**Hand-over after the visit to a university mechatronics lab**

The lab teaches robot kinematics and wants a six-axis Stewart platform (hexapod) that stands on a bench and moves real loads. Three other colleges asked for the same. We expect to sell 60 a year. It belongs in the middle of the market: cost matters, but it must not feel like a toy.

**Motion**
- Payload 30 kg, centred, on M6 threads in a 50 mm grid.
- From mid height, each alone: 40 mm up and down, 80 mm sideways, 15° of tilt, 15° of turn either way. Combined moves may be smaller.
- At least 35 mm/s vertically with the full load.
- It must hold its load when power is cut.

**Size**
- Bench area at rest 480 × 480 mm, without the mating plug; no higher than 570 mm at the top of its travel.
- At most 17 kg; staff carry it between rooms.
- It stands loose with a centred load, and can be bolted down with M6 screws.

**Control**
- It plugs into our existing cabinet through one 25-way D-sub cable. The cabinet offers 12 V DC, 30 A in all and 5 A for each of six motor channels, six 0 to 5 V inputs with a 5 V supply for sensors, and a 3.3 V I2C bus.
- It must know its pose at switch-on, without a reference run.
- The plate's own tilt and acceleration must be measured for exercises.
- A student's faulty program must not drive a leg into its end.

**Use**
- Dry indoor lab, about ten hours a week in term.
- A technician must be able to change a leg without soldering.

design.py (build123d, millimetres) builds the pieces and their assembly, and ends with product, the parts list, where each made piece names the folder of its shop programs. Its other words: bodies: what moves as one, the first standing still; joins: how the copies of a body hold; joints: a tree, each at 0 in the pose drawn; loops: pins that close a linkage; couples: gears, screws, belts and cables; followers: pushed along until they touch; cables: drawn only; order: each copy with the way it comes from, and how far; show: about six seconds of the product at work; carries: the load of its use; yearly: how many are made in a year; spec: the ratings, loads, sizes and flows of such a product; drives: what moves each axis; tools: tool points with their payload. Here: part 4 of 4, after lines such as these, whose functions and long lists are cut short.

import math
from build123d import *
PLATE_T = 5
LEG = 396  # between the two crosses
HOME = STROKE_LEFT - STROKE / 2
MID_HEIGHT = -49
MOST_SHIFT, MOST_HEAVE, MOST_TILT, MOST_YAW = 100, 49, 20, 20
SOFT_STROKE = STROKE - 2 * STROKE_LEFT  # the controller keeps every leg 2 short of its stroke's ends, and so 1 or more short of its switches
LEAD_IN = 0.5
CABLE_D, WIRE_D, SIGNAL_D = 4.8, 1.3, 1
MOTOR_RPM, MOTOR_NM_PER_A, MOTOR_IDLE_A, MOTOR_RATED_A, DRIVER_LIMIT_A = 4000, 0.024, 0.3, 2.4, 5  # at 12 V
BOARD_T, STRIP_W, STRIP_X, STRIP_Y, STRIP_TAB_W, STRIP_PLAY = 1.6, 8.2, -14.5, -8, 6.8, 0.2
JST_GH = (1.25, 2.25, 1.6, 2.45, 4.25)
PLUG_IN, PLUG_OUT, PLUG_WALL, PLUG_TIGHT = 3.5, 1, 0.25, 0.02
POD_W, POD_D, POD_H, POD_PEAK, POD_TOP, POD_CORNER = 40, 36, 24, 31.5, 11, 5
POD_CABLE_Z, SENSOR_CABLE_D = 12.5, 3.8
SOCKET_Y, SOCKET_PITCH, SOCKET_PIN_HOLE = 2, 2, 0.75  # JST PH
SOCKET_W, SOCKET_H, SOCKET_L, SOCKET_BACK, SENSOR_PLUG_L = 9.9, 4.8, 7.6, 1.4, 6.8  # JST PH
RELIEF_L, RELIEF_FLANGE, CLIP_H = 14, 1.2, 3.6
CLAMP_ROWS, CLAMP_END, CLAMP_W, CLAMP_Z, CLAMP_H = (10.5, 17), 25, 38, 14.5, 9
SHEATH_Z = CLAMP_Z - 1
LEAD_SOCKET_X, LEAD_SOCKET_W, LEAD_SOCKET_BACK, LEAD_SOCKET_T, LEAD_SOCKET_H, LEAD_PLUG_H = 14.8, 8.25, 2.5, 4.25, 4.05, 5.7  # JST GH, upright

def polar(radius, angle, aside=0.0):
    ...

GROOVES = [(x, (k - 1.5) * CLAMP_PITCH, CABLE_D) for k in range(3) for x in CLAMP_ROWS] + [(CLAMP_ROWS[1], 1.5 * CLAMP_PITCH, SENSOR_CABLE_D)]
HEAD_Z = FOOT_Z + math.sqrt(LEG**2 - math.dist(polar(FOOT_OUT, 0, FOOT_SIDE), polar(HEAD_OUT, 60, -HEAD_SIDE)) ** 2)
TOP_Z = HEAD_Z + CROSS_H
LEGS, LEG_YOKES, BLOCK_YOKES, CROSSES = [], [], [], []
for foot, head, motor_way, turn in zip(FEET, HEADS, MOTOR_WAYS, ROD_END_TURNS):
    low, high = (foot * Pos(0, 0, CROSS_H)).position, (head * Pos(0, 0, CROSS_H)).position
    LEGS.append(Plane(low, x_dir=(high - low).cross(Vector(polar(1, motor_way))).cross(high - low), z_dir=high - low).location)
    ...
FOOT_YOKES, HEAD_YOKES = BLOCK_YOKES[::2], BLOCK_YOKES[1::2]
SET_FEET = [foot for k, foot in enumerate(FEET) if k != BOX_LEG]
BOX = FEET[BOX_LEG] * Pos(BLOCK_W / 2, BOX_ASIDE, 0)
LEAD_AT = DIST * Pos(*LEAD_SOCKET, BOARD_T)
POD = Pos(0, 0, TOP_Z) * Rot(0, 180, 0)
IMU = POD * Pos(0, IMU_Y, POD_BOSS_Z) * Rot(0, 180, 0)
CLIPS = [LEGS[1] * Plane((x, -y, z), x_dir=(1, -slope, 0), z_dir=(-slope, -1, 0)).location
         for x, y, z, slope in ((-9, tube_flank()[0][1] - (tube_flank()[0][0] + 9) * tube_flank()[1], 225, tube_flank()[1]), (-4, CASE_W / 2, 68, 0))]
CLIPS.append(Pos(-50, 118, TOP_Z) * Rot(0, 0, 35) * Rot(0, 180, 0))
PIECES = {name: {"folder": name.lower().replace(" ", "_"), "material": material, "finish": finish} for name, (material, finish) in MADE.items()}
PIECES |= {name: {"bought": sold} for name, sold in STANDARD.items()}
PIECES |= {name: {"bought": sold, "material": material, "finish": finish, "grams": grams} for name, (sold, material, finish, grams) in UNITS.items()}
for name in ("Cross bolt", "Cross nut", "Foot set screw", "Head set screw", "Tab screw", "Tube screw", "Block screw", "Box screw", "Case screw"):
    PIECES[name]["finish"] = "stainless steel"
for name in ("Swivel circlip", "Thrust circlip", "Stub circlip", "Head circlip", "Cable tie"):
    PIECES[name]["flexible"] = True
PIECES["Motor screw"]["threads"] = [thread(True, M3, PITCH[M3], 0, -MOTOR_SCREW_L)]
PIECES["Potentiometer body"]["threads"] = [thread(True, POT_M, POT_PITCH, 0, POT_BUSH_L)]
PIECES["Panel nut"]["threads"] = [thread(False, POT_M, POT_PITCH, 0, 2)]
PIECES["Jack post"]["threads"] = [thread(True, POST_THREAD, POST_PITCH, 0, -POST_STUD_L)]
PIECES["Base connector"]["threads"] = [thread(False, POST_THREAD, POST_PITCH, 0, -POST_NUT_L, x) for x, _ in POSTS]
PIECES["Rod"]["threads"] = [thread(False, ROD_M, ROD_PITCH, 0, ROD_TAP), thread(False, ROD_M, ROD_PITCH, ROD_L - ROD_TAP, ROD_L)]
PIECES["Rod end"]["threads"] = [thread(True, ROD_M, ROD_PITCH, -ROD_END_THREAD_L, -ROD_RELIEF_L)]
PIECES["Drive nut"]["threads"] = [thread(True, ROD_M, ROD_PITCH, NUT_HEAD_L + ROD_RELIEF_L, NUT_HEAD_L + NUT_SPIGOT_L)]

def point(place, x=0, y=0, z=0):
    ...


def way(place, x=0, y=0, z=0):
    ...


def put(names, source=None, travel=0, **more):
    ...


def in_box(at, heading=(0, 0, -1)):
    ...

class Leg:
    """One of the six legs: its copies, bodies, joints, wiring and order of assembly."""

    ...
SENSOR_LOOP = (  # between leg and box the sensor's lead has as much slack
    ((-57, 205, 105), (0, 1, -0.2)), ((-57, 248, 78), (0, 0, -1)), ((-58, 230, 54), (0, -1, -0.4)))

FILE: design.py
SENSOR_LEAD = {"d": SENSOR_CABLE_D, "finish": "black rubber", "through": [  # hangs behind the second leg
    ["platform", point(IMU, 0, SOCKET_Y + 1 + SENSOR_PLUG_L, BOARD_T + SOCKET_H / 2), [0, 1, 0]], ["platform", point(POD, 0, POD_D / 2 + 6, POD_CABLE_Z), [0, 1, 0]],
    *[["platform", point(CLIPS[2], 0, y, CLIP_H), way(CLIPS[2], y=1)] for y in (-8, 8)],
    ["platform", [-92, 155, TOP_Z - 12], [-0.8, 0.55, -0.2]], ["platform", [-104, 168, TOP_Z - 70], [0.1, 0.1, -1]],
    *[["actuator 2", point(clip, 0, y, CLIP_H), way(LEGS[1], z=-1)] for clip, above in zip(CLIPS, (5, 25)) for y in (above, -5)],
    *[["base", list(at), list(Vector(heading).normalized())] for at, heading in SENSOR_LOOP],
    *[in_box((*GROOVES[-1][:2], z)) for z in (CLAMP_Z + CLAMP_H + 4, SHEATH_Z)]]}
SENSOR_CORES = [{"d": SIGNAL_D, "finish": f"{colour} plastic", "through": [
    in_box((GROOVES[-1][0] + u, GROOVES[-1][1] + v, SHEATH_Z)),
    ["base", point(LEAD_AT, 0, (k - 1.5) * JST_GH[0], LEAD_SOCKET_H - PLUG_IN + LEAD_PLUG_H), [0, 0, -1]]]}
    for k, colour in enumerate(("red", "black", "green", "white")) for u, v in [polar(SIGNAL_D, 270 - 60 * k)]]


def strokes(x=0, y=0, z=MID_HEIGHT, roll=0, pitch=0, yaw=0):
    """What the controller sets on the six legs for this pose of the top plate. It refuses a pose outside its workspace or beyond a leg's soft limits."""
    if math.hypot(x, y) / MOST_SHIFT + abs(z - MID_HEIGHT) / MOST_HEAVE + math.hypot(roll, pitch) / MOST_TILT + abs(yaw) / MOST_YAW > 1:
        raise ValueError("outside the workspace")
    pose = Pos(x, y, HEAD_Z + z) * Rot(roll, pitch, yaw) * Pos(0, 0, -HEAD_Z)
    legs = {f"leg {i + 1}": round(((pose * head).position - leg.position).length - LEG, 1) for i, (leg, head) in enumerate(zip(LEGS, HEAD_YOKES))}
    if any(abs(stroke - HOME) > SOFT_STROKE / 2 for stroke in legs.values()):
        raise ValueError("beyond a leg's stroke")
    return legs


SIX = [Leg(i) for i in range(6)]
BOX_SOCKETS, BOX_PLUGS = ([*[f"Cable {half}-{6 + leg.n}" for leg in SIX], f"Lead {half}-1"] for half in ("socket", "plug"))
INSERTS = {kind: [f"{kind} insert-{k}" for k in (1, 2)] for kind in ("Floor", "Clamp")}
SENSOR = ["Sensor pod-1", "Pod screw-1", "Pod screw-2", "Pod bushing-1", "Sensor board-1", "Board screw-1", "Board screw-2", "Sensor socket-1", "Sensor plug-1", "Cable clip-3"]

product = {
    "name": "Desktop Stewart platform",
    "yearly": 60,
    "pieces": PIECES,
    "bodies": {"base": ["Base plate-1"], "platform": ["Top plate-1", *SENSOR, *[name for leg in SIX for name in leg.on_platform()]]}
    | {name: names for leg in SIX for name, names in leg.bodies().items()},
    "joins": [*[join for leg in SIX for join in leg.joins()], ["Sensor socket-1", "Sensor board-1", "solder"], ["Pod bushing-1", "Sensor pod-1", "snap"],
              ["Cable clip-3", "Top plate-1", "glue"], *[[name, "Connector box-1", "press"] for names in INSERTS.values() for name in names],
              *[[name, "Distribution board-1", "solder"] for name in (*BOX_SOCKETS, "Base connector-1")],
              *[[plug, socket, "press"] for plug, socket in (("Sensor plug-1", "Sensor socket-1"), *zip(BOX_PLUGS, BOX_SOCKETS))]],  # held by their locks
    "joints": [joint for leg in SIX for joint in leg.joints()],
    "loops": [loop for leg in SIX[1:] for loop in leg.loops()],
    "couples": [couple for leg in SIX for couple in leg.couples()],
    "followers": [follower for leg in SIX for follower in leg.followers()],
    "drives": [leg.drive() for leg in SIX],
    "tools": [{"on": "Top plate-1", "at": [0, 0, TOP_Z + PLATE_T], "payload_kg": 30}],
    "carries": [{"on": ["Top plate-1"], "newtons": 295}],
    # The controller box holds the supply, the fuse, the latching stop button and six H-bridges. One cable joins it to the keyed base connector, which is
    # soldered to the distribution board. Each core has a crimp contact of its own in a keyed plug there; sockets m = 1 to 6 take legs 4, 5, 2, 6, 3 and 1.
    # 12 V, 30 A rail: H-bridge m (5 A limit) > pins 2m - 1 and 2m > socket m > red and black cores of the leg cable (0.5 mm2) > junction board > limit board > motor.
    # The stop button's relay cuts this rail and shorts each motor, as does a loss of power. The controller drops that relay too, for all six legs at once,
    # if a leg draws over 2.4 A for 2 s, lags its command by 3 mm or passes a soft limit by 0.7 mm, if a slider leaves 0.5 to 4.5 V,
    # or if the pose that it reads from the potentiometers leaves the workspace. Each motor has its own thermal cut-out.
    # On each limit board both switches lie in series with the motor, each bridged by a diode that lets the leg back away; a suppressor takes the motor's kick.
    # A tripped switch brakes the motor through a second diode and 1.5 ohm: 4.9 A at most. The rod stops within 1.6 mm, and the nearest hard stop is at 3.5.
    # 5 V, 3 mA rail: pins 16 and 17 > the board's bus and ground plane > white and blue cores of each leg cable > its potentiometer;
    # the sliders > yellow cores > pins 14, 15, 19, 20, 24 and 25 > analogue inputs 1 to 6.
    # 3.3 V, 5 mA rail and I2C: pins 21, 18, 22 and 23 > lead socket > four-core sensor lead > sensor plug > sensor board. There are no brakes or fans.
    "cables": [*[cable for leg, k in zip(SIX, (2, 0, 1, 5, 4, 3)) for cable in leg.cable(k)], SENSOR_LEAD, *SENSOR_CORES,
               *[wire for leg in SIX for wire in leg.wiring()]],
    "order": [
        *[group for leg in SIX for group in leg.groups()],
        {"group": "sensor board", "steps": [put(["Sensor board-1"]), put(["Sensor socket-1"], [0, 0, 1], 6), put(["Sensor plug-1"], [0, 1, 0], 8)]},
        {"group": "sensor", "steps": [put(["Sensor pod-1"]), put(["@sensor board"], [0, 0, 1], 25), put(["Board screw-1", "Board screw-2"], [0, 0, 1], 28),
                                      put(["Pod bushing-1"], [0, 1, 0], 10)]},
        {"group": "top", "steps": [put(["Top plate-1"]), put(["@sensor"], [0, 0, -1], 10), put(["Pod screw-1", "Pod screw-2"], [0, 0, -1], 12)]},
        {"group": "distribution", "steps": [put(["Distribution board-1"]), put([*BOX_SOCKETS, "Base connector-1"], [0, 0, 1], 5)]},
        {"group": "box", "steps": [put(["Connector box-1"]), put(INSERTS["Floor"], [0, 0, 1], 22), put(INSERTS["Clamp"], way(BOX, x=1), 8)]},
        put(["Base plate-1"]),
        *[step for leg in SIX for step in (put([f"@leg {leg.n}"], [0, 0, 1], 35), put(leg.some("Block screw", 0, 1, 2, 3), [0, 0, -1], 22))],
        *[put([f"Foot set screw-{k + 1}"], way(foot, x=1), 15) for k, foot in enumerate(SET_FEET)],
        put(["@top"], [0, 0, 1], 35),
        put([name for leg in SIX for name in leg.some("Block screw", 4, 5, 6, 7)], [0, 0, 1], 22),
        *[put([f"Cable clip-{k + 1}"], way(clip, z=1), 8) for k, clip in enumerate(CLIPS)],
        *[put([name], way(BOX, x=1), 16) for name in ("@box", "Box sleeve-1", "Box washer-1", "Box screw-1")],
        put(["@distribution"], [0, 0, 1], 28), put(["Jack post-1", "Jack post-2"], way(BOX, x=1), 8),
        put(BOX_PLUGS[:-1], way(BOX, x=-1), PLUG_IN + LEAD_IN), put(BOX_PLUGS[-1:], [0, 0, 1], PLUG_IN + LEAD_IN),
        # The cables are laid in their grooves, row by row, and the screws draw the clamp shut; each cable must then bear a pull of 50 N.
        *[put(names, way(BOX, x=1), 22) for names in (["Clamp bar-1"], ["Clamp cap-1"], ["Clamp screw-1", "Clamp screw-2"])],
        put(["Connector hood-1"], [0, 0, 1], 25), put(["Hood screw-1", "Hood screw-2"], [0, 0, 1], 20),
        put(["Cable tie-1"], in_place="tied"),
    ],
    "show": [{"move": strokes(**pose), "seconds": 0.9} for pose in (
        {"z": -92}, {"pitch": 20}, {"roll": 20}, {"x": 70}, {"y": -70}, {"yaw": 20}, {"z": 0})],
    "spec": {"grams": 15000, "volts": 12, "watts": round(6 * 12 * MOTOR_RATED_A)},
}
